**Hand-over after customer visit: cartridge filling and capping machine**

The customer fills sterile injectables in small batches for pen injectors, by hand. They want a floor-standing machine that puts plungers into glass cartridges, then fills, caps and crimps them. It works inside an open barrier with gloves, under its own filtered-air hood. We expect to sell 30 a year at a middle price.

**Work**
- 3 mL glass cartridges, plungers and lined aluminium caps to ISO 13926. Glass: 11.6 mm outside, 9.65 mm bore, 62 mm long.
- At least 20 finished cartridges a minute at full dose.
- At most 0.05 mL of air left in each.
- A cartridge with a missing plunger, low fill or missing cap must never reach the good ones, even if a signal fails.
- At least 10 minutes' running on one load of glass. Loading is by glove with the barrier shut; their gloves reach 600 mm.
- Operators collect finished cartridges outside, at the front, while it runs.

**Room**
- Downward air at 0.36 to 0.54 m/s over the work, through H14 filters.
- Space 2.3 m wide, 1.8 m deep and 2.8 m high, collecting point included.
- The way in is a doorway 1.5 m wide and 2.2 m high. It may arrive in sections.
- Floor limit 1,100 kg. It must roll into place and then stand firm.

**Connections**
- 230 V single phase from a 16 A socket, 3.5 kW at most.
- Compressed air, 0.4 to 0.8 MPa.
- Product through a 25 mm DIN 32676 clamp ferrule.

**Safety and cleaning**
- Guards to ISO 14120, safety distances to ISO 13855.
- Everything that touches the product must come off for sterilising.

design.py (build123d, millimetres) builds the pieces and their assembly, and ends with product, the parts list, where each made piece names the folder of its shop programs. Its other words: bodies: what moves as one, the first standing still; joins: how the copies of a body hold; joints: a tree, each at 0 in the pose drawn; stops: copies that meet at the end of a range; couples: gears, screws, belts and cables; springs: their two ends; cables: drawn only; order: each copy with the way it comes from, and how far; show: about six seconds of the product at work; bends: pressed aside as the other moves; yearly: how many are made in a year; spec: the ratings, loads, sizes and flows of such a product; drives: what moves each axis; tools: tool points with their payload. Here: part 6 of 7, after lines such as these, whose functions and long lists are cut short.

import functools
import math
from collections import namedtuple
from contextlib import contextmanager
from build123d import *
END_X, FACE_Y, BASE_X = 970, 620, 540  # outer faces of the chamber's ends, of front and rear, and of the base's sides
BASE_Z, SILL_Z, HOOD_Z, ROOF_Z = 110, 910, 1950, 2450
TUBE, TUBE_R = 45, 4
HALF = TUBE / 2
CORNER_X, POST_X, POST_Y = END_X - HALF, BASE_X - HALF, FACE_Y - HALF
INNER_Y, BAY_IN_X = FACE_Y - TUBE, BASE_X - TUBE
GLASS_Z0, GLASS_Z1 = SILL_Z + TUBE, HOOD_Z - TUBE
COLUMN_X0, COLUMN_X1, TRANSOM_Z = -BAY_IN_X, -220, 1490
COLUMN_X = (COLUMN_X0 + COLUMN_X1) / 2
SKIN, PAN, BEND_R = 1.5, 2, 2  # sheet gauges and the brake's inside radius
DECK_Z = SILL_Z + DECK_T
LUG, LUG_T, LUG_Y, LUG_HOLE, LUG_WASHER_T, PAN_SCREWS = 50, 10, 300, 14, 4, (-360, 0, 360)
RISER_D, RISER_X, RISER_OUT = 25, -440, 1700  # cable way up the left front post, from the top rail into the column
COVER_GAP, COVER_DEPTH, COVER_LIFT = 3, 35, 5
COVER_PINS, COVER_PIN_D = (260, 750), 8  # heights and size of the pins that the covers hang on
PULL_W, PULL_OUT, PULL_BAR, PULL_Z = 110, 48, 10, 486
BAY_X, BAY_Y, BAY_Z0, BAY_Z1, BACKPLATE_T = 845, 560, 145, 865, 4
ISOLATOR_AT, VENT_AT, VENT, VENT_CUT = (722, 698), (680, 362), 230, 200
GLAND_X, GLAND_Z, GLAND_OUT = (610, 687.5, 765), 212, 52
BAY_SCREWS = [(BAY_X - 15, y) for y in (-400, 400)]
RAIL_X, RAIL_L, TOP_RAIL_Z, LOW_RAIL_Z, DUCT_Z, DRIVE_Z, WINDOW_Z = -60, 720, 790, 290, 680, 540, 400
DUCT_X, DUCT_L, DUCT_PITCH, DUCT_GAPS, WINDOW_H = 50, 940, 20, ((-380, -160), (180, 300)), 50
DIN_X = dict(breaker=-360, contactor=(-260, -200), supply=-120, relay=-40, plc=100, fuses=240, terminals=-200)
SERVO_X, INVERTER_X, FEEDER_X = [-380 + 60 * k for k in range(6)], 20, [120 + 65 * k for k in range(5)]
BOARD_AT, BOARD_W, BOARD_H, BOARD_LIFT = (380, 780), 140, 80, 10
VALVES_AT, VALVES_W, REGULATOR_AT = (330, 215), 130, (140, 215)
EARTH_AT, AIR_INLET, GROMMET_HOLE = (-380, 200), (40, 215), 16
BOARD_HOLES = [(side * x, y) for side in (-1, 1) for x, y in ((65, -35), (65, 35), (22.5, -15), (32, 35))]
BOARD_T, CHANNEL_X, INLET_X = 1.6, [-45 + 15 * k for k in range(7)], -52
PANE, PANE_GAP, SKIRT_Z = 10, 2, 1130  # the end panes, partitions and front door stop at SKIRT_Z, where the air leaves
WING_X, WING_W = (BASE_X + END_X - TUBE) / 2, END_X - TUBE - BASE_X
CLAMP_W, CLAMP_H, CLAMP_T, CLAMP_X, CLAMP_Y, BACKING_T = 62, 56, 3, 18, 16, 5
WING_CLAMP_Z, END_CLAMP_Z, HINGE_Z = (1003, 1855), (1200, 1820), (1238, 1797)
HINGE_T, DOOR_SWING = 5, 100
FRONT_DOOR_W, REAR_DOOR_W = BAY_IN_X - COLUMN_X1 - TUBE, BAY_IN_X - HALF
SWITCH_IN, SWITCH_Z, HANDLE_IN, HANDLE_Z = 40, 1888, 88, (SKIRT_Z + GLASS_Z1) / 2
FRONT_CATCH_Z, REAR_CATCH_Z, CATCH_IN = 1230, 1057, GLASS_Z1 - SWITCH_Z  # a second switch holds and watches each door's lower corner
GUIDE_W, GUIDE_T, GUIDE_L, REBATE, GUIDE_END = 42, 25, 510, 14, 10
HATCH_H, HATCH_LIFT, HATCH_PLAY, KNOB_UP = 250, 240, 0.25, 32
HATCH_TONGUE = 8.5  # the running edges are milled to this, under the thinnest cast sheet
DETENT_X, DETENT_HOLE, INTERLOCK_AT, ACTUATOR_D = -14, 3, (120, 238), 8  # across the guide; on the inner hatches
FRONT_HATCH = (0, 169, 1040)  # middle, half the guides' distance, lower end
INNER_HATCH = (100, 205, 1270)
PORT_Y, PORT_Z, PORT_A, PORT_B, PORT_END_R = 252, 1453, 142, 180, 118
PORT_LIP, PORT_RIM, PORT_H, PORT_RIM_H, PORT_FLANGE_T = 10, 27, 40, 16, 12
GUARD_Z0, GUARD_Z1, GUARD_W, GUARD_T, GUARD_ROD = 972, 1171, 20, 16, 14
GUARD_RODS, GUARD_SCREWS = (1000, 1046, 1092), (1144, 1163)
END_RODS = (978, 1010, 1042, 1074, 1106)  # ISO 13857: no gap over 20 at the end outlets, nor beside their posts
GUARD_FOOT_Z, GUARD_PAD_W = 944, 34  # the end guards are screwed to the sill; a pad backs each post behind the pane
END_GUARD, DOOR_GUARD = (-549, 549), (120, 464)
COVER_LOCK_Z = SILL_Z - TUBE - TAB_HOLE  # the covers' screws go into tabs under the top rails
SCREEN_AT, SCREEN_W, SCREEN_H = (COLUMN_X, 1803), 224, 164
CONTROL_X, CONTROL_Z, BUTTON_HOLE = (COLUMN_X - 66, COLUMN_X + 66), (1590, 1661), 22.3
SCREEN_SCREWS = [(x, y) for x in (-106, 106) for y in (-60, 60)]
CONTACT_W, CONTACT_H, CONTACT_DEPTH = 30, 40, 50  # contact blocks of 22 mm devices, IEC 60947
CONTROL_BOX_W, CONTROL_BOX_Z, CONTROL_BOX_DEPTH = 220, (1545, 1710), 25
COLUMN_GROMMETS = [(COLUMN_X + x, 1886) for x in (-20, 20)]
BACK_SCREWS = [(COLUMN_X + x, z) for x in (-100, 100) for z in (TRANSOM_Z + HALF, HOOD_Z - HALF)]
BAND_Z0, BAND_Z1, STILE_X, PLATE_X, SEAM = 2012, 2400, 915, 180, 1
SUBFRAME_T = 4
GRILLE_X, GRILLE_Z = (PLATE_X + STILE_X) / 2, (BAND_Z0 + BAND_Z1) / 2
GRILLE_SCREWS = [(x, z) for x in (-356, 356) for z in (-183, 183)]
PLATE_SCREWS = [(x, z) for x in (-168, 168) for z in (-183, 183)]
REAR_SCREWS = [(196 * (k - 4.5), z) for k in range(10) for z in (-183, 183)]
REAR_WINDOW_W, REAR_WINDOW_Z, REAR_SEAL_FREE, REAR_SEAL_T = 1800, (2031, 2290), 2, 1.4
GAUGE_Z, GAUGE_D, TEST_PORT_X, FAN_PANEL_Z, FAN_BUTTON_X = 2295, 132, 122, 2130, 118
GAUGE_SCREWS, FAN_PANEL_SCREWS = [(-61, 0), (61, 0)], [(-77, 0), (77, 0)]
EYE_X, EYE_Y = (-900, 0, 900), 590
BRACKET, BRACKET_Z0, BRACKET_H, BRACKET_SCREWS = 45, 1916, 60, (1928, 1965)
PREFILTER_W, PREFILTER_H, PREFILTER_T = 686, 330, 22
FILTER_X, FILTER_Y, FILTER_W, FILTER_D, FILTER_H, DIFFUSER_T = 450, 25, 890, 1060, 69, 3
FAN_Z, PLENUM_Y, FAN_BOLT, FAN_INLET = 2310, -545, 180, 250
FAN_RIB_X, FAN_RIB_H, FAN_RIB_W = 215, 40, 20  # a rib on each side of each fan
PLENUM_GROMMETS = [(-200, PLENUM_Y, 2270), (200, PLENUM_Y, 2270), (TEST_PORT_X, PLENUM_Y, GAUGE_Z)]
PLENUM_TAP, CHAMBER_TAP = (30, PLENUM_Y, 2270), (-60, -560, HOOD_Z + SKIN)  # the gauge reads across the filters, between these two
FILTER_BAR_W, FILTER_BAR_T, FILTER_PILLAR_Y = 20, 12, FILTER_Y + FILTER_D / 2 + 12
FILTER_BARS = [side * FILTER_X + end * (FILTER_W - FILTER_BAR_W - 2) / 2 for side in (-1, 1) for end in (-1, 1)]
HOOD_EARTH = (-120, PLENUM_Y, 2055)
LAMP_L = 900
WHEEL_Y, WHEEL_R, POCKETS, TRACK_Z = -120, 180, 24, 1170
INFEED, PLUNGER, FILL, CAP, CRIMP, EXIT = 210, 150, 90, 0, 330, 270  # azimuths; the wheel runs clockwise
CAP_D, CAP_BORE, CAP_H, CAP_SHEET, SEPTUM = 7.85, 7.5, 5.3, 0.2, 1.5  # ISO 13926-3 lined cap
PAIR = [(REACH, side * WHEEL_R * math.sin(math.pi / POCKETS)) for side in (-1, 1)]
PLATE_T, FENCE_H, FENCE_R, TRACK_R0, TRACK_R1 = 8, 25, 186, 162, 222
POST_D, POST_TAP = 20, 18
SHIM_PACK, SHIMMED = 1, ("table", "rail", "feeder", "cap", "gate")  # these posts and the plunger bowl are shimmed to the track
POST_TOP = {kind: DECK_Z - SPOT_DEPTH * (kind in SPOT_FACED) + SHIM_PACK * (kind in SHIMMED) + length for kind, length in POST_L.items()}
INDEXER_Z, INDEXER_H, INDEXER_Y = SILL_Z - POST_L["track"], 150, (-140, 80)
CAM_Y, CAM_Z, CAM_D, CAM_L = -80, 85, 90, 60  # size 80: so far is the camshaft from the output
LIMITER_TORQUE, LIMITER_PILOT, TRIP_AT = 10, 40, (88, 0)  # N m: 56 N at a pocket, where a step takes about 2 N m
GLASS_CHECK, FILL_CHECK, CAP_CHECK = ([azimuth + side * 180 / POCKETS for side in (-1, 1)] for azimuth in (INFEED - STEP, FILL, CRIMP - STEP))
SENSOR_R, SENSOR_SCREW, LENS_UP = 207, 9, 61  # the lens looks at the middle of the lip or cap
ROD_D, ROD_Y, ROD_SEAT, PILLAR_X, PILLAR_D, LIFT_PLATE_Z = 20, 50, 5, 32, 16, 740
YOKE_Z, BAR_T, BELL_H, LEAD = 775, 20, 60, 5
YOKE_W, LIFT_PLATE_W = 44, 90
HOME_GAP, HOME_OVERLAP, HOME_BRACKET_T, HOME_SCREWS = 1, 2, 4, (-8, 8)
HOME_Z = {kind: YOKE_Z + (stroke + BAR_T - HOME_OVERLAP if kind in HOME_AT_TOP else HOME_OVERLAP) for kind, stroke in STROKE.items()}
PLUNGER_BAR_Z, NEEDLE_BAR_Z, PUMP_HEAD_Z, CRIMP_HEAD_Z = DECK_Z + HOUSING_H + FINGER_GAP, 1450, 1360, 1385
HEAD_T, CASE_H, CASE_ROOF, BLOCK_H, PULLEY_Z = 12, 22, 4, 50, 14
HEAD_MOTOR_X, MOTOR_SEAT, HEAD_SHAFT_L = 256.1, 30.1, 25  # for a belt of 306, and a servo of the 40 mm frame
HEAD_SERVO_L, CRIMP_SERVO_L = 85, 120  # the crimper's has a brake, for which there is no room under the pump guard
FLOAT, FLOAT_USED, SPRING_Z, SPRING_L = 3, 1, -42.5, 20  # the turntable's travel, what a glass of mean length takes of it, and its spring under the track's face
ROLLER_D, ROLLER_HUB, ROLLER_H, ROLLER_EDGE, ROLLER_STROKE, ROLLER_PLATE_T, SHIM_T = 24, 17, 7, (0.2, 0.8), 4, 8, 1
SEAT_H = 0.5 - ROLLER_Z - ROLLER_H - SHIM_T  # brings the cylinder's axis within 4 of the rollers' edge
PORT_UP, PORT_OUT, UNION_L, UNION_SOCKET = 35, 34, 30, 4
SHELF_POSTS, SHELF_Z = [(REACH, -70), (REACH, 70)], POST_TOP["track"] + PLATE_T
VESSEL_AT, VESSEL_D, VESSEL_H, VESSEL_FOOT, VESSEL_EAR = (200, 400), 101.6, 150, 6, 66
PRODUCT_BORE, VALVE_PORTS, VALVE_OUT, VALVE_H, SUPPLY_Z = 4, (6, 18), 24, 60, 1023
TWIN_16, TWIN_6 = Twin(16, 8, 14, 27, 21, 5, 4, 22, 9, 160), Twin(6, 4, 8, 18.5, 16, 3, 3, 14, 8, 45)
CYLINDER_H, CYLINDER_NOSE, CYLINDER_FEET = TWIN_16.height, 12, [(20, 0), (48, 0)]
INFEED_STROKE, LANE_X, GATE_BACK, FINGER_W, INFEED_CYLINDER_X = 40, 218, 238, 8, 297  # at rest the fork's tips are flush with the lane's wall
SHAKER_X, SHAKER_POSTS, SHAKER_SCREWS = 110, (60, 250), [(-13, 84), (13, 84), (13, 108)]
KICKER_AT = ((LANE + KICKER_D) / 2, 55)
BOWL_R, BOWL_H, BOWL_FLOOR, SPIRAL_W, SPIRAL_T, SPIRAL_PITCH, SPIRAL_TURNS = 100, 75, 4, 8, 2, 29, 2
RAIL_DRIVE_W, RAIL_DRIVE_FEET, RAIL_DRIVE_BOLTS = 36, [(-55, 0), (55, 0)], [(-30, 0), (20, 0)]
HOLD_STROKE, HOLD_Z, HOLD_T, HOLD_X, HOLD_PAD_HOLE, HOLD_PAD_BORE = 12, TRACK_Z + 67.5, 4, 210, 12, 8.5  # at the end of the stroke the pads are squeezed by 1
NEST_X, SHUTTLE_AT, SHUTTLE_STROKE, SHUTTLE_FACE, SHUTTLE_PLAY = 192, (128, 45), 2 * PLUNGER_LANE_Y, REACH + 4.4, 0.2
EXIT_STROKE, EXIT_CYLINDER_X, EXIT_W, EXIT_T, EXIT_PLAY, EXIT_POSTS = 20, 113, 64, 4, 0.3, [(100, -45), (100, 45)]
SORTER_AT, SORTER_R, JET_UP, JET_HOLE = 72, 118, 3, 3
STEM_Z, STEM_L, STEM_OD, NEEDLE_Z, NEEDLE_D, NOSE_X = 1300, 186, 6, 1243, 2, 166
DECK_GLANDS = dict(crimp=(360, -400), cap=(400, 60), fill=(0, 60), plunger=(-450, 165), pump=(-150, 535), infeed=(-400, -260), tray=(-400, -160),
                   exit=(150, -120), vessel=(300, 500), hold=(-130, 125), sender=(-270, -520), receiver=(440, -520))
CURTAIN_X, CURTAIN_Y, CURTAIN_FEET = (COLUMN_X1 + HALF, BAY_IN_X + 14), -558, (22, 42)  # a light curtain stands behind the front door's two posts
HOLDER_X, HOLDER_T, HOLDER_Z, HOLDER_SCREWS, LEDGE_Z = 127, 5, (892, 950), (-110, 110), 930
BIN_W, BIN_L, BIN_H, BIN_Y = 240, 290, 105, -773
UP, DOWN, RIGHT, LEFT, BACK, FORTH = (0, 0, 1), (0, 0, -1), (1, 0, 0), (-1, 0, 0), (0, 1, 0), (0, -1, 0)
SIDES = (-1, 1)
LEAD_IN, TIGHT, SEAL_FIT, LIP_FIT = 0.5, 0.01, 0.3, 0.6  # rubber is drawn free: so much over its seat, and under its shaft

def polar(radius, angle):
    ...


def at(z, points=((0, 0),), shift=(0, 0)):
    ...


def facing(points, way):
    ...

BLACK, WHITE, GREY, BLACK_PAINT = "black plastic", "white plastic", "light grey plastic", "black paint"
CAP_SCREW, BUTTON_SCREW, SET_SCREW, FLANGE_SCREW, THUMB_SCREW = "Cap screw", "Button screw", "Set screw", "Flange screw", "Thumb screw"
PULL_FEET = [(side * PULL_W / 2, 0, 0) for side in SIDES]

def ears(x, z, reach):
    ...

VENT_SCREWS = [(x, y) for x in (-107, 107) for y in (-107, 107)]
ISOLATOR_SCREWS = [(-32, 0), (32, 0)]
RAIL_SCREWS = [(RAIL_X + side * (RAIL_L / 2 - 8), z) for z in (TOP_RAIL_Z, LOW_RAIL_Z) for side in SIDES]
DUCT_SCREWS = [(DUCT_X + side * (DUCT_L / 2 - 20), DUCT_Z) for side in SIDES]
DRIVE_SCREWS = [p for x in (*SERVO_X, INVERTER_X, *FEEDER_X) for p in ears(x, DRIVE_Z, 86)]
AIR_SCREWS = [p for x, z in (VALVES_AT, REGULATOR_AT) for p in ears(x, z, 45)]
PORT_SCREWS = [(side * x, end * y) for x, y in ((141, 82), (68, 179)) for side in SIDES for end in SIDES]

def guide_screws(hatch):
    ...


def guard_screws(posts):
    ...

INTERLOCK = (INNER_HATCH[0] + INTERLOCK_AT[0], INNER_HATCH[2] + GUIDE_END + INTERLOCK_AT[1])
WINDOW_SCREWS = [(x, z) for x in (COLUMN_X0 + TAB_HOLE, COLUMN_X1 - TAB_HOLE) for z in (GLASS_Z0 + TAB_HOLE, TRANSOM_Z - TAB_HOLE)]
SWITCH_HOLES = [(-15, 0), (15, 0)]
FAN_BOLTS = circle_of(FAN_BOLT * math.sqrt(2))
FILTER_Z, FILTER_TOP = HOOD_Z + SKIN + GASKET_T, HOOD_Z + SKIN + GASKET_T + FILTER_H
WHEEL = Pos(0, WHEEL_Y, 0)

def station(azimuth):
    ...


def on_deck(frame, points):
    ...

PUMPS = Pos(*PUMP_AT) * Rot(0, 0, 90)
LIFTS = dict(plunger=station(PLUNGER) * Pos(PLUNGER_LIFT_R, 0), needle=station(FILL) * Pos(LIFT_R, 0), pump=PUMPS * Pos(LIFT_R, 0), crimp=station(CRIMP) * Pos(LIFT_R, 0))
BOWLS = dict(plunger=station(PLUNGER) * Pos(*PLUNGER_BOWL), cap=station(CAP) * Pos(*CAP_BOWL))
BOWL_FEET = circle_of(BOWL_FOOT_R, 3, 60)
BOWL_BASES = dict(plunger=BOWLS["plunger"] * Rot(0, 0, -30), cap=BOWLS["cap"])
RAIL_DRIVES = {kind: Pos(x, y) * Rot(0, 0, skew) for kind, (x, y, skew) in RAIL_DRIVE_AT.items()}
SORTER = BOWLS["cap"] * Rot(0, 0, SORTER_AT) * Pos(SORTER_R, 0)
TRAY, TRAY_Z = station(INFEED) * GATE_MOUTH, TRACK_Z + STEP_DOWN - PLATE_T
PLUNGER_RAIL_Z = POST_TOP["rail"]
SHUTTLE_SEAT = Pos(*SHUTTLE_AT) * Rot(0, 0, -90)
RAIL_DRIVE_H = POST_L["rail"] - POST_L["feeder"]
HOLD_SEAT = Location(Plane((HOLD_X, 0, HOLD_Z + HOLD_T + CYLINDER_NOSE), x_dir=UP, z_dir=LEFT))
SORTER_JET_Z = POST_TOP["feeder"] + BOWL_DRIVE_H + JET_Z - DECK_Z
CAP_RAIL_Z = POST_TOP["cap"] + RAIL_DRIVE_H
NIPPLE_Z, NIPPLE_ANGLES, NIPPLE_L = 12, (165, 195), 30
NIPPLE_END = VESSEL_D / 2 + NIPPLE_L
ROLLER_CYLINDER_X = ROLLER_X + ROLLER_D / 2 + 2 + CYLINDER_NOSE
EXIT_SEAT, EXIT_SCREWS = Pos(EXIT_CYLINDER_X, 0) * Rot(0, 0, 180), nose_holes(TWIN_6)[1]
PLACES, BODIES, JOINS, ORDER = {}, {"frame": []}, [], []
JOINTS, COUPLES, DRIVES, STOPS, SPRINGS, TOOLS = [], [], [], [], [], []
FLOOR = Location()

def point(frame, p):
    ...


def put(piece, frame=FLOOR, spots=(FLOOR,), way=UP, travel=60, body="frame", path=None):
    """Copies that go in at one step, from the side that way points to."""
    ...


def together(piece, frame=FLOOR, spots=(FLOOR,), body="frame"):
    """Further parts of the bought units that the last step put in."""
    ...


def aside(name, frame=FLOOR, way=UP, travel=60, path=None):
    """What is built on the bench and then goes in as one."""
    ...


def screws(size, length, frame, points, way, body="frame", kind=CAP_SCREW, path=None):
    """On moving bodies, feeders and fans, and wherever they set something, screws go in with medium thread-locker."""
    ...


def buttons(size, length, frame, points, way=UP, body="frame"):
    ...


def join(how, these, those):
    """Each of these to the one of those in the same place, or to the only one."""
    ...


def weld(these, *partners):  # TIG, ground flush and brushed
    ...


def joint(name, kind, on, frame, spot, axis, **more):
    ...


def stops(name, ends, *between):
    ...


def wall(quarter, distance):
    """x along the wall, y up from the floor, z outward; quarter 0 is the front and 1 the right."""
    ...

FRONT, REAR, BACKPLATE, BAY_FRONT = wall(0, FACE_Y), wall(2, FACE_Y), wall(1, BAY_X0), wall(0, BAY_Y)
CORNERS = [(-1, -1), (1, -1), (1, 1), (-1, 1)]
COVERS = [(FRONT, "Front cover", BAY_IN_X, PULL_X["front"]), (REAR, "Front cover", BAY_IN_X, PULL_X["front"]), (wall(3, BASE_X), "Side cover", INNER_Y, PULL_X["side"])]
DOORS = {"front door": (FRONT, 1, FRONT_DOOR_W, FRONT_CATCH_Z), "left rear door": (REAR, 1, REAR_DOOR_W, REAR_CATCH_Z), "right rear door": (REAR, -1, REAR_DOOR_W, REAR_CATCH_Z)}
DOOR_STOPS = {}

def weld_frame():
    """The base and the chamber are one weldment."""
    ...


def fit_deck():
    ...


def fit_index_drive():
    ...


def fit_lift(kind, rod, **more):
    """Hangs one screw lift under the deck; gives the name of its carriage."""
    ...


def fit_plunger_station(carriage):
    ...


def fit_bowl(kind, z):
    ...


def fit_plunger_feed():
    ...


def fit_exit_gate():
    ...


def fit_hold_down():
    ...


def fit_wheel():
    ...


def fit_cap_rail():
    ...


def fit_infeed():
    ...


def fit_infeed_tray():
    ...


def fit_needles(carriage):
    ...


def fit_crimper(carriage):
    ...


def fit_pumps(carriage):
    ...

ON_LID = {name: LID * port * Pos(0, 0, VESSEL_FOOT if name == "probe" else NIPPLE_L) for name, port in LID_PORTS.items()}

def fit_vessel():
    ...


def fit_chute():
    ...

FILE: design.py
def fit_tray():
    with aside("tray holder", way=FORTH):
        cheeks = put("Tray cheek", FLOOR, [(side * (HOLDER_X - HOLDER_T / 2), 0, 0) for side in SIDES])
        weld(cheeks, put("Tray holder", FRONT))
        ledges = put("Tray ledge", FLOOR, [(side * (HOLDER_X - HOLDER_T - 4), BIN_Y + 20, LEDGE_Z) for side in SIDES])
        weld(ledges, cheeks)
    buttons(5, 16, FRONT, [(x, SILL_Z + HALF, HOLDER_T) for x in HOLDER_SCREWS])
    join("rests", put("Collecting tray", FLOOR, [(0, BIN_Y, LEDGE_Z)], FORTH, 300) * 2, ledges)


def panel_unit(piece, frame, spot, holes, face=None, screws_by=None):
    unit = put(piece, frame, at(0, [spot]), travel=90)
    if face:
        front = together(face, frame, at(0, [spot]))
        if face.endswith("glass"):
            join("glue", front, unit)
    screws(4, 8, frame, at(-SKIN, holes, spot), DOWN, kind=BUTTON_SCREW, path=screws_by)


def panel_barrel(piece, frame, spots, z=0):
    put(piece, frame, at(z, spots))
    put("Panel nut", frame, at(-SKIN - 6, spots), DOWN, 32)


def panel_switch(piece, frame, spot, z=0):
    panel_barrel(piece, frame, [spot], z)
    join("clamp", put("Contact block", frame, at(z, [spot]), DOWN, 15), [f"{piece}-{len(PLACES[piece])}"])


def fit_electrics():
    panel_unit("Isolator", BAY_FRONT, ISOLATOR_AT, ISOLATOR_SCREWS, "Isolator handle", screws_by=[(0, 0, -90), (300, 0, 0)])
    panel_unit("Filter fan", BAY_FRONT, VENT_AT, VENT_SCREWS)
    panel_unit("Outlet filter", wall(2, BAY_Y), (-VENT_AT[0], VENT_AT[1]), VENT_SCREWS)
    panel_barrel("Mains socket", BAY_FRONT, [(GLAND_X[0], GLAND_Z)])
    panel_barrel("Cable gland", BAY_FRONT, [(x, GLAND_Z) for x in GLAND_X[1:]])
    put("Thick grommet", BACKPLATE, at(0, [AIR_INLET]), travel=10)
    put("Edge strip", BACKPLATE, travel=10)
    rails = put("Top hat rail", BACKPLATE, [(RAIL_X, z, 0) for z in (TOP_RAIL_Z, LOW_RAIL_Z)])
    buttons(4, 6, BACKPLATE, at(1, RAIL_SCREWS))
    put("Wiring duct", BACKPLATE, [(DUCT_X, DUCT_Z, 0)])
    buttons(4, 6, BACKPLATE, at(2, DUCT_SCREWS))
    for piece, places in (("Breakers", [DIN_X["breaker"]]), ("Contactor", DIN_X["contactor"]), ("Power supply", [DIN_X["supply"]]), ("Safety relay", [DIN_X["relay"]]),
                          ("PLC", [DIN_X["plc"]]), ("Branch fuses", [DIN_X["fuses"]])):
        join("snap", put(piece, BACKPLATE, [(x, TOP_RAIL_Z, 0) for x in places]), rails[:1])
    join("snap", put("Terminals", BACKPLATE, [(DIN_X["terminals"], LOW_RAIL_Z, 0)]), rails[1:])
    for piece, places in (("Servo drive", SERVO_X), ("Inverter", [INVERTER_X]), ("Feeder controller", FEEDER_X)):
        put(piece, BACKPLATE, [(x, DRIVE_Z, 0) for x in places])
    buttons(4, 8, BACKPLATE, at(3, DRIVE_SCREWS))
    put("Earth lug", BACKPLATE, at(0, [EARTH_AT]))
    buttons(4, 6, BACKPLATE, at(1, [EARTH_AT]))
    put("Board spacer", BACKPLATE, at(0, BOARD_HOLES, BOARD_AT))
    put("Output board", BACKPLATE, [(*BOARD_AT, BOARD_LIFT)])
    buttons(3, 6, BACKPLATE, at(BOARD_LIFT + BOARD_T, BOARD_HOLES, BOARD_AT))
    for piece, spot in (("Valve bank", VALVES_AT), ("Air unit", REGULATOR_AT)):
        put(piece, BACKPLATE, [Pos(*spot, -BACKPLATE_T) * Rot(0, 180, 0)], DOWN)
    buttons(4, 8, BACKPLATE, at(-BACKPLATE_T - 3, AIR_SCREWS), DOWN)

    panel, (left, right), (low, high) = FRONT * Pos(0, 0, -2.5), CONTROL_X, CONTROL_Z
    panel_unit("Touchscreen", panel, SCREEN_AT, SCREEN_SCREWS, "Touchscreen glass")
    put("Stop collar", panel, [(right, high, 0)])
    for piece, spot, z in (("Selector", (left, high), 0), ("Emergency stop", (right, high), 2), ("Green button", (left, low), 0), ("Red button", (right, low), 0)):
        panel_switch(piece, panel, spot, z)
    from_above = [(0, 0, -60), (60, 0, 0), (0, 500, 0)]
    with aside("control back", FRONT, path=from_above):
        back = put("Control back", FRONT, at(-TUBE - SKIN))
        weld(put("Control box", FRONT, [Pos(COLUMN_X, 0, -TUBE - SKIN - CONTROL_BOX_DEPTH) * Rot(0, 180, 0)], DOWN), back)
        put("Grommet", FRONT, at(-TUBE, COLUMN_GROMMETS), travel=10)
    screws(4, 12, FRONT, at(-TUBE - SKIN, BACK_SCREWS), DOWN, kind=BUTTON_SCREW, path=from_above)
    for frame in (Pos(-BAY_IN_X, 0, HOOD_Z - HALF), Pos(BAY_IN_X, 0, HOOD_Z - HALF) * Rot(0, 0, 180)):
        put("Lamp", frame, way=RIGHT)
        buttons(5, 12, frame, [(2, side * (LAMP_L / 2 + 10), 0) for side in SIDES], RIGHT)


@contextmanager
def fixed_pane(name, frame, piece, half, heights):
    """A pane takes its fittings on the bench, and is then clamped between two posts."""
    spots = [(side * half, z) for side in SIDES for z in heights]
    inward = [(x - math.copysign(CLAMP_X, x), z) for x, z in spots]
    with aside(name, frame):
        put(piece, frame)
        put("Backing plate", frame, at(-PANE - BACKING_T, inward), DOWN, 10)
        yield
    for spot in spots:
        put("Clamp plate", frame, at(0, [spot]))
    for reach, length in ((half + CLAMP_X, 16), (half - CLAMP_X, 18)):
        for side in SIDES:
            buttons(5, length, frame, at(CLAMP_T, [p for z in heights for p in ears(side * reach, z, CLAMP_Y)]))


def fit_guard(name, frame, upright, rod, posts, body="frame", heights=GUARD_RODS):
    with aside(f"{name} guard", frame):
        uprights = put(upright, frame, [(x, 0, 0) for x in posts], body=body)
        rods = put(rod, frame, facing([(posts[0] + GUARD_W / 2, z, GUARD_T / 2) for z in heights], RIGHT), body=body)
        weld(rods, uprights[:1], uprights[1:])
    put("Guard pad", frame, [(x, 0, -PANE) for x in posts], DOWN, 10, body)
    buttons(5, 22, frame, at(-PANE - CLAMP_T, guard_screws(posts)), DOWN, body)


def fit_hatch(name, frame, piece, hatch):
    middle, half, z = hatch
    seat = frame * Pos(middle, z + GUIDE_END, HATCH_PLAY)
    pane = put(piece, seat, body=name)
    put("Knob", seat, [(0, KNOB_UP, PANE)], body=name)
    if hatch == INNER_HATCH:  # it opens on the moving stations
        join("glue", put("Hatch magnet", seat, at(LEAD_IN, [INTERLOCK_AT]), travel=15, body=name), pane)
        put("Hatch switch", frame, at(-LEAD_IN, [INTERLOCK]), DOWN, 15)
        put("Lock nut M12", frame, at(-PANE - 6, [INTERLOCK]), DOWN, 30)
    guides = put("Hatch guide", frame, [Pos(middle + side * half, z + GUIDE_L / 2) * Rot(0, 0, 90 - 90 * side) for side in SIDES])
    buttons(5, 25, frame, at(-PANE, guide_screws(hatch)), DOWN)
    detents = put("Hatch detent", frame, [(middle + side * (half + DETENT_X), z + GUIDE_L / 2, HATCH_TONGUE + 2 * HATCH_PLAY) for side in SIDES], travel=20)
    joint(name, "slide", "frame", seat, (0, HATCH_H / 2, PANE / 2), BACK, range=[0, HATCH_LIFT], holds_by=detents[:1] + pane)
    stops(name, (0, HATCH_LIFT), pane + guides[:1], pane + guides[:1])


def fit_door(name, piece, post):
    """hand 1 hinges on the right as seen from outside, and -1 on the left."""
    face, hand, width, catch_z = DOORS[name]
    edge = hand * BAY_IN_X
    jamb = edge - hand * width
    latch, grip = jamb + hand * SWITCH_IN, jamb + hand * HANDLE_IN
    frame, through_the_door = face * Pos(edge, 0, 0), [(0, 0, -40), (hand * 40, 0, 0), (0, -150, 0)]
    for seat in (Plane((latch, GLASS_Z1, -HALF - 8), x_dir=RIGHT, z_dir=BACK), Plane((jamb, catch_z, -HALF - 8), x_dir=(0, hand, 0), z_dir=(-hand, 0, 0))):
        put("Door switch", face * Location(seat), path=through_the_door)
        screws(4, 35, face * Location(seat), at(-26, SWITCH_HOLES), DOWN, path=through_the_door)
    with aside(name, face):
        pane = put(piece, frame, [Pos(0, 0, -PANE / 2) * Rot(0, 90 - 90 * hand, 0)], body=name)
        for seat in (face * Pos(latch, SWITCH_Z), face * Pos(jamb + hand * CATCH_IN, catch_z) * Rot(0, 0, 90)):
            put("Door magnet", seat, at(-PANE), DOWN, body=name)
            buttons(4, 18, seat, at(0, SWITCH_HOLES), UP, name)
        put("Backing plate", frame, [(-hand * CLAMP_X, z, -PANE - BACKING_T) for z in HINGE_Z], DOWN, 10, name)
        if piece == "Front door":
            fit_guard(name, face, "Guard post", "Short guard rod", DOOR_GUARD, name)
        put("Pull", face, [Pos(grip, HANDLE_Z) * Rot(0, 0, 90)], body=name)
        buttons(4, 20, face, at(-PANE, ears(grip, HANDLE_Z, PULL_W / 2)), DOWN, name)
    spots = [Pos(0, z) * Rot(0, 0, 90 - 90 * hand) for z in HINGE_Z]
    put("Hinge leaf", frame, spots)
    flaps = together("Hinge flap", frame, spots, name)
    buttons(5, 16, frame, at(HINGE_T, [p for z in HINGE_Z for p in ears(hand * CLAMP_X, z, CLAMP_Y)]))
    buttons(5, 20, frame, at(HINGE_T, [p for z in HINGE_Z for p in ears(-hand * CLAMP_X, z, CLAMP_Y)]), UP, name)
    joint(name, "hinge", "frame", frame, (0, HINGE_Z[0], HINGE_T), (0, hand, 0), range=[0, DOOR_SWING], holds_by="hand")
    stops(name, (0, DOOR_SWING), pane + DOOR_STOPS[name][:1], flaps[:1] + [post])


def fit_glazing():
    for side, quarter in (("right", 1), ("left", 3)):
        frame = wall(quarter, BASE_X)
        with fixed_pane(f"{side} partition", frame, "Partition", INNER_Y, END_CLAMP_Z):
            fit_hatch(f"{side} inner hatch", frame, "Inner hatch", INNER_HATCH)
            fit_guard(f"{side} partition", frame, "Guard post", "Long guard rod", END_GUARD)
        frame, ports = wall(quarter, END_X), [(-PORT_Y, PORT_Z), (PORT_Y, PORT_Z)]
        with fixed_pane(f"{side} end", frame, "End pane", INNER_Y, END_CLAMP_Z):
            fit_guard(f"{side} end", frame, "End guard post", "Long guard rod", END_GUARD, heights=END_RODS)
            put("Glove ring", frame, at(0, ports))
            put("Glove flange", frame, at(-PANE - PORT_FLANGE_T, ports), DOWN)
            buttons(4, 30, frame, [p for port in ports for p in at(-PANE - PORT_FLANGE_T, PORT_SCREWS, port)], DOWN)
        buttons(5, 30, frame, [(x, GUARD_FOOT_Z, GUARD_T) for x in END_GUARD])
    for side, x in (("left", -WING_X), ("right", WING_X)):
        with fixed_pane(f"{side} front pane", FRONT * Pos(x, 0), "Front pane", WING_W / 2, WING_CLAMP_Z):
            fit_hatch(f"{side} front hatch", FRONT * Pos(x, 0), "Front hatch", FRONT_HATCH)
        with fixed_pane(f"{side} rear pane", REAR * Pos(-x, 0), "Supply pane" if side == "right" else "Rear pane", WING_W / 2, WING_CLAMP_Z):
            if side == "right":
                put("Supply port", REAR, [(-x, SUPPLY_Z, 0)])
                put("Panel nut", REAR, [(-x, SUPPLY_Z, -PANE - 6)], DOWN, 32)
    put("Column window", FRONT)
    buttons(5, 16, FRONT, at(0, WINDOW_SCREWS))
    fit_door("front door", "Front door", "Right hinge mullion-1")
    fit_door("left rear door", "Rear door", "Right hinge mullion-2")
    fit_door("right rear door", "Rear door", "Left hinge mullion-1")

def build_hood():
    floor = put("Hood floor")
    pillars = [(x, FILTER_PILLAR_Y) for x in FILTER_BARS]
    weld(put("Filter pillar", FLOOR, at(HOOD_Z + SKIN, pillars)), floor)
    nest = [Pos(2 * k * FILTER_X, FILTER_Y) for k in (-1, 0, 1)] + [Pos(side * FILTER_X, FILTER_Y + end * (FILTER_D / 2 + 5)) * Rot(0, 0, 90) for side in SIDES for end in SIDES]
    weld(put("Filter stop", Pos(0, 0, HOOD_Z + SKIN), nest), floor)
    ends = put("Hood end", FLOOR, [FLOOR], RIGHT) + put("Hood end", FLOOR, [Rot(0, 0, 180)], LEFT)
    weld(ends, floor)
    for end, side in zip(ends, (1, -1)):
        join("press", put("Clinch nut M6", FLOOR, facing([(side * (END_X - SKIN), y * POST_Y, BRACKET_SCREWS[1]) for y in SIDES], (-side, 0, 0)), (-side, 0, 0), 10), [end])
    with aside("front subframe", travel=520):
        front = put("Front subframe", FRONT, at(-SKIN))
        for x in (-GRILLE_X, GRILLE_X):
            seat = FRONT * Pos(x, GRILLE_Z, -SKIN - SUBFRAME_T)
            weld(put("Prefilter rail", seat, [Rot(0, 0, a) * Pos(0, -PREFILTER_H / 2 - 0.5) for a in (0, 180)], DOWN), front)
    rear = put("Rear subframe", REAR, at(-SKIN), BACK, 520)
    weld(front + rear, floor, ends[:1], ends[1:])
    centres = [(side * FILTER_X, FILTER_Y) for side in SIDES]
    with aside("fan deck", travel=520):
        deck = put("Fan deck")
        join("press", put("Clinch nut M6", FLOOR, [p for centre in centres for p in at(FAN_Z + SKIN, FAN_BOLTS, centre)]), deck)
        join("press", put("Clinch nut M4", Pos(0, SKIN), facing([HOOD_EARTH], BACK), BACK, 10), deck)
        ledges = [(x + shift, PLENUM_Y + SKIN, FILTER_TOP + FILTER_BAR_T) for x, shift in zip(FILTER_BARS, (30, -30, 30, -30))]
        weld(put("Filter ledge", FLOOR, ledges, BACK), deck)
        weld(put("Fan rib", FLOOR, [(x + side * FAN_RIB_X, 0, FAN_Z + SKIN) for x, y in centres for side in SIDES]), deck)
    weld(ends + floor + rear, deck)
    with aside("roof"):
        roof = put("Hood roof")
        bars = put("Lifting bar", FLOOR, [(0, side * EYE_Y, ROOF_Z - SKIN) for side in SIDES], DOWN)
        weld(bars, roof)
    weld(ends + front + rear, roof)
    weld(bars, ends[:1], ends[1:])
    put("Grommet", FLOOR, facing(PLENUM_GROMMETS, FORTH), FORTH, 10)
    put("Grommet", FLOOR, [(-POST_X, -POST_Y, HOOD_Z + SKIN)], travel=10)
    for spot, way in ((PLENUM_TAP, FORTH), (CHAMBER_TAP, UP)):
        put("Hose grommet", FLOOR, facing([spot], way), way, 10)
    stud = Location(Plane(HOOD_EARTH, x_dir=RIGHT, z_dir=FORTH))
    put("Earth lug", stud, travel=10)
    buttons(4, 6, stud, at(1))
    put("Lifting eye", FLOOR, [(x, side * EYE_Y, ROOF_Z) for side in SIDES for x in EYE_X])
    for name, centre in zip(("left fan", "right fan"), centres):
        seat = Pos(*centre, FAN_Z)
        stator, rotor = put("Fan frame", seat, path=[(0, 0, -30), (0, 850, 0)]), together("Impeller", seat, body=name)
        screws(6, 12, seat, at(-3, FAN_BOLTS), DOWN)
        joint(name, "hinge", "frame", seat, (0, 0, -125), UP)
        DRIVES.append({"joint": name, "by": stator + rotor, "rated": 1.3, "peak": 1.6, "speed": 9000})
    out_at_the_rear = [(0, 0, 85), (0, 1200, 0)]
    join("rests", put("Diffuser", FLOOR, at(HOOD_Z + SKIN, centres), path=out_at_the_rear), floor)
    put("Filter", FLOOR, at(FILTER_Z, centres), path=out_at_the_rear)
    together("Filter gasket", FLOOR, at(HOOD_Z + SKIN, centres))
    put("Filter bar", FLOOR, [(x, 0, FILTER_TOP) for x in FILTER_BARS], path=[(0, 20, 0), (0, 0, 15), (0, 1200, 0)])
    screws(6, 20, FLOOR, at(FILTER_TOP + FILTER_BAR_T, pillars), UP)
    put("Rear panel seal", REAR, [(0, GRILLE_Z, -SKIN)])
    put("Hood rear panel", REAR, [(0, GRILLE_Z, REAR_SEAL_T)])
    buttons(4, 8, REAR, at(REAR_SEAL_T, REAR_SCREWS, (0, GRILLE_Z)))
    grilles = [(-GRILLE_X, GRILLE_Z), (GRILLE_X, GRILLE_Z)]
    put("Prefilter", FRONT, at(-SKIN, grilles))
    put("Grille", FRONT, at(0, grilles))
    with aside("instrument plate", FRONT):
        put("Instrument plate", FRONT)
        panel_unit("Gauge", FRONT, (0, GAUGE_Z), GAUGE_SCREWS, "Gauge dial")
        panel_unit("Fan controller", FRONT, (0, FAN_PANEL_Z), FAN_PANEL_SCREWS, "Fan controller glass")
        panel_switch("Green button", FRONT, (-FAN_BUTTON_X, FAN_PANEL_Z))
        panel_switch("Red button", FRONT, (FAN_BUTTON_X, FAN_PANEL_Z))
        for x, angle in ((-TEST_PORT_X, 100), (TEST_PORT_X, 10)):
            panel_barrel("Test port", FRONT * Pos(x, GAUGE_Z) * Rot(0, 0, angle), [(0, 0)])
    buttons(4, 6, FRONT, at(0, PLATE_SCREWS, (0, GRILLE_Z)) + [p for grille in grilles for p in at(0, GRILLE_SCREWS, grille)])


def fit_hood():
    with aside("hood", travel=100):
        build_hood()
    for k, (x, y) in enumerate((*CORNERS[1:], CORNERS[0])):
        corner = Pos(x * END_X, y * FACE_Y) * Rot(0, 0, 90 * k)
        put("Corner bracket", corner, way=(0.7071, -0.7071, 0))
        for z, length in zip(BRACKET_SCREWS, (16, 10)):
            buttons(6, length, corner, [(-HALF, -PAN, z)], FORTH)
            buttons(6, length, corner, [(PAN, HALF, z)], RIGHT)


def fit_covers():
    for frame, piece, half, pull_x in COVERS:
        for side in SIDES:
            pins = put("Cover pin", frame, facing([(side * half, z, -HALF) for z in COVER_PINS], (-side, 0, 0)), (-side, 0, 0), 15)
        with aside(f"cover {pins[0]}", frame, path=[(0, COVER_LIFT, 0), (0, 0, 80)]):
            cover, pulls = put(piece, frame), [(side * pull_x, PULL_Z) for side in SIDES]
            put("Pull", frame, at(0, pulls))
            buttons(4, 10, frame, [(x + foot[0], z, -SKIN) for x, z in pulls for foot in PULL_FEET], DOWN)
            weld(put("Cover boss", frame, [(0, COVER_LOCK_Z, -SKIN)], DOWN), cover)
        put("Cover screw", frame, [(0, COVER_LOCK_Z, 0)])
    put("Floor pan", FLOOR, at(BASE_Z - PAN), DOWN)
    buttons(5, 12, FLOOR, [(x, side * POST_Y, BASE_Z - PAN) for x in PAN_SCREWS for side in SIDES], DOWN)
    frame = wall(1, BAY_X)
    with aside("bay cover", frame):
        cover = put("Bay cover", frame)
        for z, way in ((BAY_Z0 + 2 * SKIN, UP), (BAY_Z1 - 2 * SKIN, DOWN)):
            join("press", put("Clinch nut M4", FLOOR, facing(at(z, BAY_SCREWS), way), way, 10), cover)
    for z, way in ((BAY_Z0, DOWN), (BAY_Z1, UP)):
        buttons(4, 8, FLOOR, at(z, BAY_SCREWS), way)


weld_frame()
fit_deck()
fit_index_drive()
fit_chute()
fit_plunger_station(fit_lift("plunger", "Plunger lift rod"))
needle_lift, pump_lift = fit_lift("needle", "Needle lift rod"), fit_lift("pump", "Head lift rod")
SUNK = {f"{name} {k}": way * FLOAT_USED for name, way in (("turntable float", 1), ("cartridge", -1)) for k in (1, 2)}  # the chucks push them down as the stroke ends
crimp_lift = fit_lift("crimp", "Head lift rod", after=SUNK)
put("Shim pack", BOWL_BASES["plunger"], at(DECK_Z, BOWL_FEET), travel=10)
fit_bowl("plunger", DECK_Z + SHIM_PACK)
fit_bowl("cap", POST_TOP["feeder"])
fit_plunger_feed()
fit_exit_gate()
fit_wheel()
fit_hold_down()
fit_cap_rail()
fit_infeed()
fit_infeed_tray()
fit_needles(needle_lift)
fit_crimper(crimp_lift)
fit_pumps(pump_lift)
fit_vessel()
fit_electrics()
fit_glazing()
fit_hood()
fit_covers()
fit_tray()

# ================================================================ cables and hoses
# Supply: 230 V 16 A by the mains socket, through the isolator to the breakers; earth to its own stud on the backplate,
#   and by the third core of each mains cable to every drive, motor and fan, and to a second stud in the hood.
#   C16, by 3 x 2.5 mm2 through both contactors in series to twelve T6.3 A fuses, and from each by 3 x 0.75 mm2 to one unit:
#     six servo drives (2.8 A, 9 A peak), the inverter (0.4 kW) and five feeder controllers. Together they draw under 10 A in a cycle.
#   C6, not switched by the stop circuit: fan controller, two fans (250 W each), two lamps (14 W each) and the filter fan.
#   C4: the 24 V 10 A supply, for PLC, safety relay, touchscreen, sensors and valves.
# Servo drives 1 to 6: plunger lift, needle lift, pump lift, crimp lift, crimp spin, pump valve; each has a motor and an encoder cable.
# Inverter: the index motor. Feeder controllers: plunger bowl, cap bowl, infeed tray, plunger rail, cap rail.
# Output board, fed by the safety relay and fused at 3.15 A: four lift brakes (0.3 A each), the index motor's brake (0.8 A), the roller valve and the dump valve (0.1 A each).
# PLC outputs (0.5 A each, their 24 V by the safety relay), by the terminals: infeed, hold-down, shuttle, exit and jet valves (0.1 A each),
#   two fill valves and the supply valve (0.35 A each), the kicker motor (0.3 A at stall), and the crimp servo's brake (0.3 A).
# PLC inputs, by the terminals: four home switches, cam sensor, the limiter's trip switch, two level sensors, two cameras,
#   cap sorter, level probe, reed switches, selector and buttons. The wheel steps only with all four lifts and the hold-down at home,
#   and a lift leaves home only with the cam in dwell and the limiter in.
# Safety relay, two channels: the emergency stop, eight guard switches and the light curtain each open the safe-torque-off loop of the
#   six servo drives and the inverter, and the feed of the board and the PLC's outputs: torque goes at once, all six brakes close and the air is dumped.
#   Only the emergency stop also opens both contactors. The column's green button has a second contact, on the relay's reset input.
# Product: soft PTFE tube 6 x 4 from the supply port to the supply valve, and from the vessel by each pump and its fill valve to its needle.
#   A fill valve opens only when its own camera sees a cartridge with its plunger. The pump meters 3.0 mL while the needle rises to 3 over
#   the level beam, then tops up with 0.2 mL at most, at 0.3 mL/s. The beam is reached at 3.19 mL and the brim at 3.23;
#   sensor and valve pass 0.005 mL more, and the rest goes back into the vessel.
# Air: 0.4 to 0.8 MPa by the right-hand gland, through the air unit to the valve bank, by two hoses to each cylinder and by one to the cap sorter.
# Hood: the gauge has one hose to the plenum and one to the chamber. For a leak test the left port leads aerosol to the fans' inlets,
#   and the right one samples the plenum over the filters.
CABLES = []
POWER, ENCODER, SIGNAL, MAINS, AIR, HOSE, EARTH, SAFETY = "#e07a1a rubber", "#2f8f46 rubber", "grey rubber", "black rubber", "#2a7fe0 plastic", WHITE, "#b5c41c rubber", "#e8c21a rubber"


def cable(d, finish, *corners):
    """Straight runs between the corners, bent at four diameters; a corner on a moving body is (body, point)."""
    bodies = [c[0] if isinstance(c[0], str) else "frame" for c in corners]
    line = [Vector(*(c[1] if isinstance(c[0], str) else c)) for c in corners]
    runs = [b - a for a, b in zip(line, line[1:])]
    marks = [(bodies[0], line[0], runs[0])]
    for k in range(1, len(runs)):
        reach = min(4 * d * math.tan(math.radians(runs[k - 1].get_angle(runs[k])) / 2) + 1, 0.48 * runs[k - 1].length * (2 if k == 1 else 1), 0.48 * runs[k].length * (2 if k == len(runs) - 1 else 1))
        marks += [(bodies[k], line[k] - runs[k - 1].normalized() * reach, runs[k - 1]), (bodies[k], line[k] + runs[k].normalized() * reach, runs[k])]
    marks.append((bodies[-1], line[-1], runs[-1]))
    CABLES.append({"d": d, "finish": finish, "through": [[body, [round(v, 2) for v in p], [round(v, 4) for v in way.normalized()]] for body, p, way in marks]})


def run(frame, *points, body=None):
    return [(body, point(frame, p)) if body else point(frame, p) for p in points]


def from_plug(across, depth, upper):
    """Out of a drive's front plug, down, and through the backplate's window."""
    z, out, level = (DRIVE_Z, depth + 60, WINDOW_Z - 12) if upper else (DRIVE_Z - 47, depth + 40, WINDOW_Z + 12)
    return run(BACKPLATE, (across, z, depth + 10), (across, z, out), (across, level, out), (across, level, -40))


def from_terminal(way):
    across = DIN_X["terminals"] - 105 + 6 * way
    return run(BACKPLATE, (across, LOW_RAIL_Z + 28, 22), (across, WINDOW_Z, 22), (across, WINDOW_Z, -40))


def from_board(channel):
    across, lane_x = BOARD_AT[0] + CHANNEL_X[channel], 420 + 10 * channel
    return run(BACKPLATE, (across, BOARD_AT[1] - 36, 17), (across, BOARD_AT[1] - 65, 17), (across, DUCT_Z + 35, 70), (lane_x, DUCT_Z - 35, 70), (lane_x, WINDOW_Z, 30), (lane_x, WINDOW_Z, -40))


def from_valve(port):
    across = VALVES_AT[0] + 11 * (port - 5)
    return run(BACKPLATE, (across, VALVES_AT[1] + 35, -30), (across, 330, -30), (across, 330, -60))


def across_base(start, *end):
    """From the window along the base at its own height, and up to where the end begins."""
    (x0, y0, z0), (x1, y1, z1) = start[-1], end[0]
    level = 300 + 12 * (len(CABLES) % 15)
    return [*start[:-1], (x0, y0, z0), (x0 - 60, y0, level), (x1, y1, level), *end]


def through_deck(gland, slot, top):
    """Slots 0 to 5 lie round slot 6."""
    x, y = (c + shift for c, shift in zip(DECK_GLANDS[gland], polar(7.5 * (slot < 6), 60 * slot)))
    return (x, y, SILL_Z - 30), (x, y, top)


def wire_lifts():
    for k, (kind, frame) in enumerate(LIFTS.items()):
        flange = LIFT_PLATE_Z - BAR_T - BELL_H
        cable(7, POWER, *across_base(from_plug(SERVO_X[k], 150, False), *run(frame, (100, 0, flange - 60), (42, 0, flange - 60))))
        cable(6, ENCODER, *across_base(from_plug(SERVO_X[k], 150, True), *run(frame, (72, 0, flange - 127), (42, 0, flange - 127))))
        cable(4, SIGNAL, *across_base(from_board(k), *run(frame, (85, 7, flange - 54), (42, 7, flange - 54))))
        cable(3, SIGNAL, *across_base(from_terminal(k), *run(frame, (100, -14, HOME_Z[kind] - 60), (100, 0, HOME_Z[kind]), (YOKE_W / 2 + HOME_GAP + 53, 0, HOME_Z[kind]))))


def wire_heads():
    for drive, gland, frame, rear, length in ((4, "crimp", station(CRIMP) * Pos(0, 0, CRIMP_HEAD_Z), 380, CRIMP_SERVO_L), (5, "pump", PUMPS * Pos(0, 0, PUMP_HEAD_Z), 335, HEAD_SERVO_L)):
        for upper, d, finish in ((False, 6, POWER), (True, 5, ENCODER)):
            z, x = HEAD_T + CASE_H + (0.85 if upper else 0.4) * length, rear + 18 * upper
            loop = run(frame, (x, 0, -170), (x, 0, z), (HEAD_MOTOR_X + 32, 0, z), body=f"{gland} lift")
            cable(d, finish, *across_base(from_plug(SERVO_X[drive], 150, upper), *through_deck(gland, 3 * upper, DECK_Z + 110), *loop))


def wire_spindle_brake():
    """Up through the light curtain's gland, since the crimper's own is full."""
    frame, z = station(CRIMP) * Pos(0, 0, CRIMP_HEAD_Z), HEAD_T + CASE_H + 0.4 * CRIMP_SERVO_L + 6
    loop = run(frame, (416, 7, -170), (416, 7, z), (HEAD_MOTOR_X + 32, 7, z), body="crimp lift")
    cable(4, SIGNAL, *across_base(from_terminal(33), *through_deck("receiver", 2, DECK_Z + 110), *loop))


def pipe_cylinders():
    seat = station(CRIMP) * Pos(ROLLER_CYLINDER_X, 0, CRIMP_HEAD_Z - SEAT_H - CYLINDER_H / 2)
    for port, x in enumerate((30, 50 + ROLLER_STROKE)):
        y = -100 + 16 * port
        loop = run(seat, (170, y, -70), (150, y, 0), (x, y, 0), (x, -37, 0), body="crimp lift")
        cable(4, AIR, *across_base(from_valve(port), *through_deck("crimp", 1 + port, DECK_Z + 110), *loop))
    reeds = run(seat, (130, -15, -70), (120, -15, 0), (58 + ROLLER_STROKE, -15, 0), body="crimp lift")
    cable(3, SIGNAL, *across_base(from_terminal(4), *through_deck("crimp", 4, DECK_Z + 110), *reeds))
    seat = station(INFEED) * Pos(INFEED_CYLINDER_X, 0, TRACK_Z - PLATE_T + TWIN_6.height / 2)
    for port, x in enumerate((30, 50 + INFEED_STROKE)):
        cable(4, AIR, *across_base(from_valve(2 + port), *through_deck("infeed", 3 * port, DECK_Z + 90), *run(seat, (x, -68, -60), (x, -68, 0), (x, -TWIN_6.half - 10, 0))))
    cable(3, SIGNAL, *across_base(from_terminal(5), *through_deck("infeed", 2, DECK_Z + 90), *run(seat, (145, -90, 0), (145, 0, 0), (58 + INFEED_STROKE, 0, 0))))
    z = PLUNGER_RAIL_Z - CYLINDER_H / 2
    seat = station(PLUNGER) * SHUTTLE_SEAT * Pos(0, 0, z)
    for port, (x, y) in enumerate(((30, -85), (50 + SHUTTLE_STROKE, -70))):
        cable(4, AIR, *across_base(from_valve(4 + port), *through_deck("fill", 5 - 4 * port, z), *run(seat, (145, y, 0), (x, y, 0), (x, -37, 0))))
    cable(3, SIGNAL, *across_base(from_terminal(16), *through_deck("fill", 3, z), *run(seat, (145, 0, 0), (58 + SHUTTLE_STROKE, 0, 0))))
    z = POST_TOP["gate"] + PLATE_T + TWIN_6.height / 2
    seat = station(EXIT) * EXIT_SEAT * Pos(0, 0, z)
    for port, x in enumerate((30, 50 + EXIT_STROKE)):
        cable(4, AIR, *across_base(from_valve(6 + port), *through_deck("exit", 4 - 2 * port, z), *run(seat, (x, -90, 0), (x, -TWIN_6.half - 10, 0))))
    cable(3, SIGNAL, *across_base(from_terminal(17), *through_deck("exit", 3, z), *run(seat, (50, -90, 0), (50, -TWIN_6.half, 0))))
    seat = station(PLUNGER) * HOLD_SEAT * Pos(0, 0, CYLINDER_H / 2)
    for slot, (d, finish, start, x, y) in enumerate(((4, AIR, from_valve(9), 30, -37), (4, AIR, from_valve(10), 50 + HOLD_STROKE, -37), (3, SIGNAL, from_terminal(11), 46, -27))):
        end = run(seat, (x, -80, 0), (x, y, 0))
        cable(d, finish, *across_base(start, *through_deck("hold", 4 - 2 * slot, end[0][2]), *end))
    z = DECK_Z + SORTER_JET_Z
    cable(4, AIR, *across_base(from_valve(8), *through_deck("cap", 5, z), *run(SORTER, (70, 0, z), (POST_D / 2 + 14, 0, z))))


def wire_deck():
    cam = WHEEL * Pos(0, CAM_Y, INDEXER_Z + CAM_Z)
    cable(9, POWER, *across_base(from_plug(INVERTER_X, 136, False), *run(cam, (-305, -150, 40), (-250, -150, 40))))
    cable(4, SIGNAL, *across_base(from_board(4), *run(cam, (-290, -175, 40), (-250, -175, 40))))
    cable(3, SIGNAL, *across_base(from_terminal(6), *run(cam, (109, 40, -9))))
    (px, py), (cx, cy) = (on_deck(frame, [(0, 0)])[0] for frame in BOWLS.values())
    cap_socket = [c + shift for c, shift in zip((cx, cy), polar(85, 120))]
    feeders = [(*through_deck("plunger", 0, DECK_Z + 60), (px - 85, py, DECK_Z + 60)), (*through_deck("cap", 0, DECK_Z + 160), (*cap_socket, DECK_Z + 160)),
               (*through_deck("tray", 0, DECK_Z + 150), *run(TRAY, (SHAKER_X - 25, 166, DECK_Z + 150)))]
    for kind, azimuth, top in (("plunger", PLUNGER, PLUNGER_RAIL_Z), ("cap", CAP, CAP_RAIL_Z)):
        z = top - RAIL_DRIVE_H + 22
        feeders.append((*through_deck(kind, 2, z), *run(station(azimuth) * RAIL_DRIVES[kind], (90, 55, z), (0, 55, z), (0, RAIL_DRIVE_W / 2, z))))
    for across, end in zip(FEEDER_X, feeders):
        cable(6, MAINS, *across_base(from_plug(across, 90, False), *end))
    low, z = DECK_Z + 22, TRACK_Z + FENCE_H + 25
    for k, (angle, gland, slot) in enumerate(zip(GLASS_CHECK + CAP_CHECK, ("tray", "tray", "crimp", "crimp"), (1, 5, 5, 6))):
        end = run(station(angle), (229, -3, low), (229, -3, z), (SENSOR_R - 7, -3, z))
        detour = [(-330, -100, low), (-300, -52, low)] if k == 0 else [(200, -400, low)] if gland == "crimp" else []
        cable(3, SIGNAL, *across_base(from_terminal(7 + k), *through_deck(gland, slot, low), *detour, *end))
    for k, (angle, side) in enumerate(zip(FILL_CHECK, SIDES)):
        cable(3, SIGNAL, *across_base(from_terminal(26 + k), *through_deck("fill", 2 * k, low), *run(station(angle), (235, -22 * side, low), (235, -22 * side, z), (SENSOR_R - 7, 0, z))))
        cable(3, SIGNAL, *across_base(from_terminal(28 + k), *through_deck("fill", 6 - 2 * k, low + 8), *run(station(angle), (240, 0, low + 8), (240, 0, TRACK_Z + FENCE_H - 34))))
    for k, (gland, x) in enumerate(zip(("sender", "receiver"), CURTAIN_X)):
        cable(4, SIGNAL, *across_base(from_terminal(30 + k), *through_deck(gland, 6, low + 20), (x, DECK_GLANDS[gland][1], low + 20), (x, CURTAIN_Y + 10, low + 20)))
    trip = run(WHEEL * Pos(*TRIP_AT, INDEXER_Z + INDEXER_H + 40), (42, 25, 0), (25, 0, 0), (-8, 0, 0))
    cable(3, SIGNAL, *across_base(from_terminal(18), *trip))
    z = POST_TOP["sorter"] + 30
    cable(3, SIGNAL, *across_base(from_terminal(19), *through_deck("cap", 1, z), *run(SORTER, (60, 0, z), (BOWL_R - CAP_D / 2 - SORTER_R + 10, 0, z))))
    kicker = run(TRAY * Pos(*KICKER_AT), (0, 0, DECK_Z + 115), (0, 0, TRAY_Z - 70))
    cable(4, SIGNAL, *across_base(from_terminal(20), *through_deck("tray", 3, DECK_Z + 115), *kicker))
    for slot, name in enumerate(("supply", "probe", "left", "right")):
        z = ON_LID["supply"].position.Z + VALVE_H + 25 + 6 * slot
        x, y, top = point(ON_LID[name], (0, 0, VALVE_H))
        cable(4, SIGNAL, *across_base(from_terminal(21 + slot), *through_deck("vessel", slot, z), (x, y, z), (x, y, top)))


def pipe_product():
    z, tail, (inlet, outlet) = SHELF_Z + PORT_UP, UNION_L - UNION_SOCKET, VALVE_PORTS
    for angle, (x, y), behind, valve in zip(NIPPLE_ANGLES, PAIR[::-1], (102, 88), (ON_LID["left"], ON_LID["right"])):
        nipple = run(Pos(*VESSEL_AT, DECK_Z + VESSEL_FOOT + NIPPLE_Z) * Rot(0, 0, angle), (NIPPLE_END + tail, 0, 0), (150, 0, 0))
        cable(6, HOSE, *nipple, *run(PUMPS, (x + behind, -170, z), (x + behind, y, z), (x + PORT_OUT + tail, y, z)))
        delivery = run(PUMPS, (x - PORT_OUT - tail, y, z), (x - behind, y, z), (x - behind, -200, z))
        cable(6, HOSE, *delivery, *run(valve, (100, 0, inlet), (VALVE_OUT, 0, inlet)))
        top = run(station(FILL), (x, y, STEM_Z + STEM_L + 80), (x, y, STEM_Z + STEM_L + tail), body="needle lift")
        cable(6, HOSE, *run(valve, (VALVE_OUT, 0, outlet), (65, 0, outlet), (65, 0, 400)), *top)
    x, y, z = point(ON_LID["supply"], (190, 0, inlet))
    cable(6, HOSE, (WING_X, FACE_Y - 30, SUPPLY_Z), (WING_X, y, SUPPLY_Z), (x, y, SUPPLY_Z), (x, y, z), point(ON_LID["supply"], (VALVE_OUT, 0, inlet)))


def riser(slot, top):
    """From the terminals into the front top rail, and up the left front post in a braided sleeve; slots 0 to 3 lie round slot 4."""
    a, b = polar(6.5 * (slot < 4), 45 + 90 * slot)
    z = SILL_Z - HALF + b
    way = [(RISER_X + a, -520, z), (RISER_X + a, -POST_Y + a, z), (-POST_X + b, -POST_Y + a, z), (-POST_X + b, -POST_Y + a, top)]
    return across_base(from_terminal(12 + slot if slot < 4 else 32), *way)

def wire_column_and_hood():
    (left, right), (low, high) = CONTROL_X, CONTROL_Z
    wide, tall, contacts = CONTACT_W / 2, CONTACT_H / 2, 36 - FACE_Y
    cable(5, SIGNAL, *riser(0, RISER_OUT + 5), (SCREEN_AT[0], -POST_Y, RISER_OUT + 5), (SCREEN_AT[0], -POST_Y, SCREEN_AT[1] - 68.5))
    cable(5, SIGNAL, *riser(1, RISER_OUT - 3), (COLUMN_X - 25, -POST_Y, RISER_OUT - 3), (COLUMN_X + 20, contacts, high + 12), (right - wide, contacts, high + 12))
    cable(3, SIGNAL, *riser(4, RISER_OUT), (left - 40, -POST_Y, RISER_OUT), (left - 40, contacts, low), (left - wide, contacts, low))  # reset
    for a, b in (((right - wide, high), (left + wide, high)), ((right, high - tall), (right, low + tall)), ((right - wide, low), (left + wide, low))):
        for y, finish in ((contacts, SIGNAL), (contacts + 6, MAINS)):
            cable(3, finish, (a[0], y, a[1]), (b[0], y, b[1]))
    out = lambda k: [(x, y, z) for x, z in [COLUMN_GROMMETS[k]] for y in (-POST_Y, -INNER_Y + 20)]
    front_switch = BAY_IN_X - FRONT_DOOR_W + SWITCH_IN
    cable(4, SIGNAL, (right + wide, contacts, high), (right + 60, contacts, high), (right + 60, -POST_Y, 1886), *out(1), (front_switch, -INNER_Y + 20, 1886), (front_switch, -INNER_Y - 2.5, 1886))
    cable(4, SIGNAL, (front_switch + 12, -INNER_Y - 2.5, 1896), (front_switch + 12, -INNER_Y + 30, 1896), (0, -INNER_Y + 30, 1900), (0, INNER_Y - 30, 1900), (HALF + SWITCH_IN, INNER_Y - 30, 1896), (HALF + SWITCH_IN, INNER_Y + 2.5, 1896))
    cable(4, SIGNAL, (HALF + SWITCH_IN - 24, POST_Y - 8, 1890), (HALF + 4, INNER_Y - 12, 1890), (-HALF - 4, INNER_Y - 12, 1890), (24 - HALF - SWITCH_IN, POST_Y - 8, 1890))
    for face, hand, width, catch_z in DOORS.values():
        jamb = hand * (BAY_IN_X - width)
        cable(4, SIGNAL, *run(face * Pos(jamb, 0, -HALF - 8), (hand * (SWITCH_IN - 20), GLASS_Z1 - 26, -8), (hand * 6, 1800, 0), (hand * 6, catch_z + 24, 0)))
    for side, quarter in ((1, 1), (-1, 3)):
        drop = run(wall(quarter, BASE_X), (INTERLOCK[0], 1880, -56), (*INTERLOCK, -56), (*INTERLOCK, -35.5))
        door = side * (HALF + SWITCH_IN + 24)
        cable(4, SIGNAL, (door, POST_Y - 8, 1890), (door + side * 60, POST_Y - 8, 1890), (side * 400, INNER_Y - 30, 1880), (drop[0][0], INNER_Y - 30, 1880), *drop)
    lamp_x, lamp_z = BAY_IN_X - 12, HOOD_Z - HALF
    cable(4, MAINS, *riser(2, RISER_OUT), (COLUMN_X0 + 22, -POST_Y, RISER_OUT), (COLUMN_X0 + 22, -POST_Y, 1886), *out(0), (-lamp_x, -INNER_Y + 20, 1886), (-lamp_x, -LAMP_L / 2 + 20, 1886), (-lamp_x, -LAMP_L / 2 + 20, lamp_z - 15))
    cable(4, MAINS, (-lamp_x, LAMP_L / 2 - 20, lamp_z - 15), (-lamp_x, LAMP_L / 2 - 20, 1890), (lamp_x, LAMP_L / 2 - 20, 1890), (lamp_x, LAMP_L / 2 - 20, lamp_z - 15))
    duct = PLENUM_Y - 25
    cable(6, MAINS, *riser(3, 1760), (-POST_X, -POST_Y, 1800), (-POST_X, -POST_Y, 1990), (0, -POST_Y, 1990), (0, -POST_Y, FAN_PANEL_Z - 39.5))
    x, y, z = HOOD_EARTH
    cable(4, EARTH, (-20, -POST_Y, FAN_PANEL_Z - 39.5), (-20, -POST_Y, z), (-20, y - 3, z), (x + 16, y - 3, z))
    for side in SIDES:
        for y, finish in ((-POST_Y, SIGNAL), (-POST_Y + 5, MAINS)):
            cable(3, finish, (side * 69.5, y, FAN_PANEL_Z), (side * (FAN_BUTTON_X - wide), y + 10, FAN_PANEL_Z))
        cable(6, MAINS, (side * 40, -POST_Y, FAN_PANEL_Z + 39.5), (side * 40, -POST_Y, 2205), (side * 200, duct - 8, 2205), (side * 200, duct - 8, 2270), (side * 200, -450, 2270),
              (side * 200, -250, FAN_Z - 215), (side * FILTER_X, FILTER_Y, FAN_Z - 215), (side * FILTER_X, FILTER_Y, FAN_Z - 184))


def pipe_hood():
    (x, _, z), (low_x, low_y, _), gauge, port = PLENUM_TAP, CHAMBER_TAP, 40 - FACE_Y, 36 - FACE_Y
    cable(4, AIR, (x, gauge, z), (x, PLENUM_Y + 30, z))
    cable(4, AIR, (-x, gauge, z), (-x, low_y, z), (low_x, low_y, BAND_Z0), (low_x, low_y, HOOD_Z - 15))
    cable(10, HOSE, (TEST_PORT_X, port, GAUGE_Z), (TEST_PORT_X, PLENUM_Y + 80, GAUGE_Z))
    duct, lying = PLENUM_Y - 6, FAN_Z + SKIN + 6
    cable(10, HOSE, (-TEST_PORT_X, port, GAUGE_Z), (-TEST_PORT_X, duct, GAUGE_Z), (-TEST_PORT_X, duct, BAND_Z1), (0, -200, lying), (0, FILTER_Y, lying))
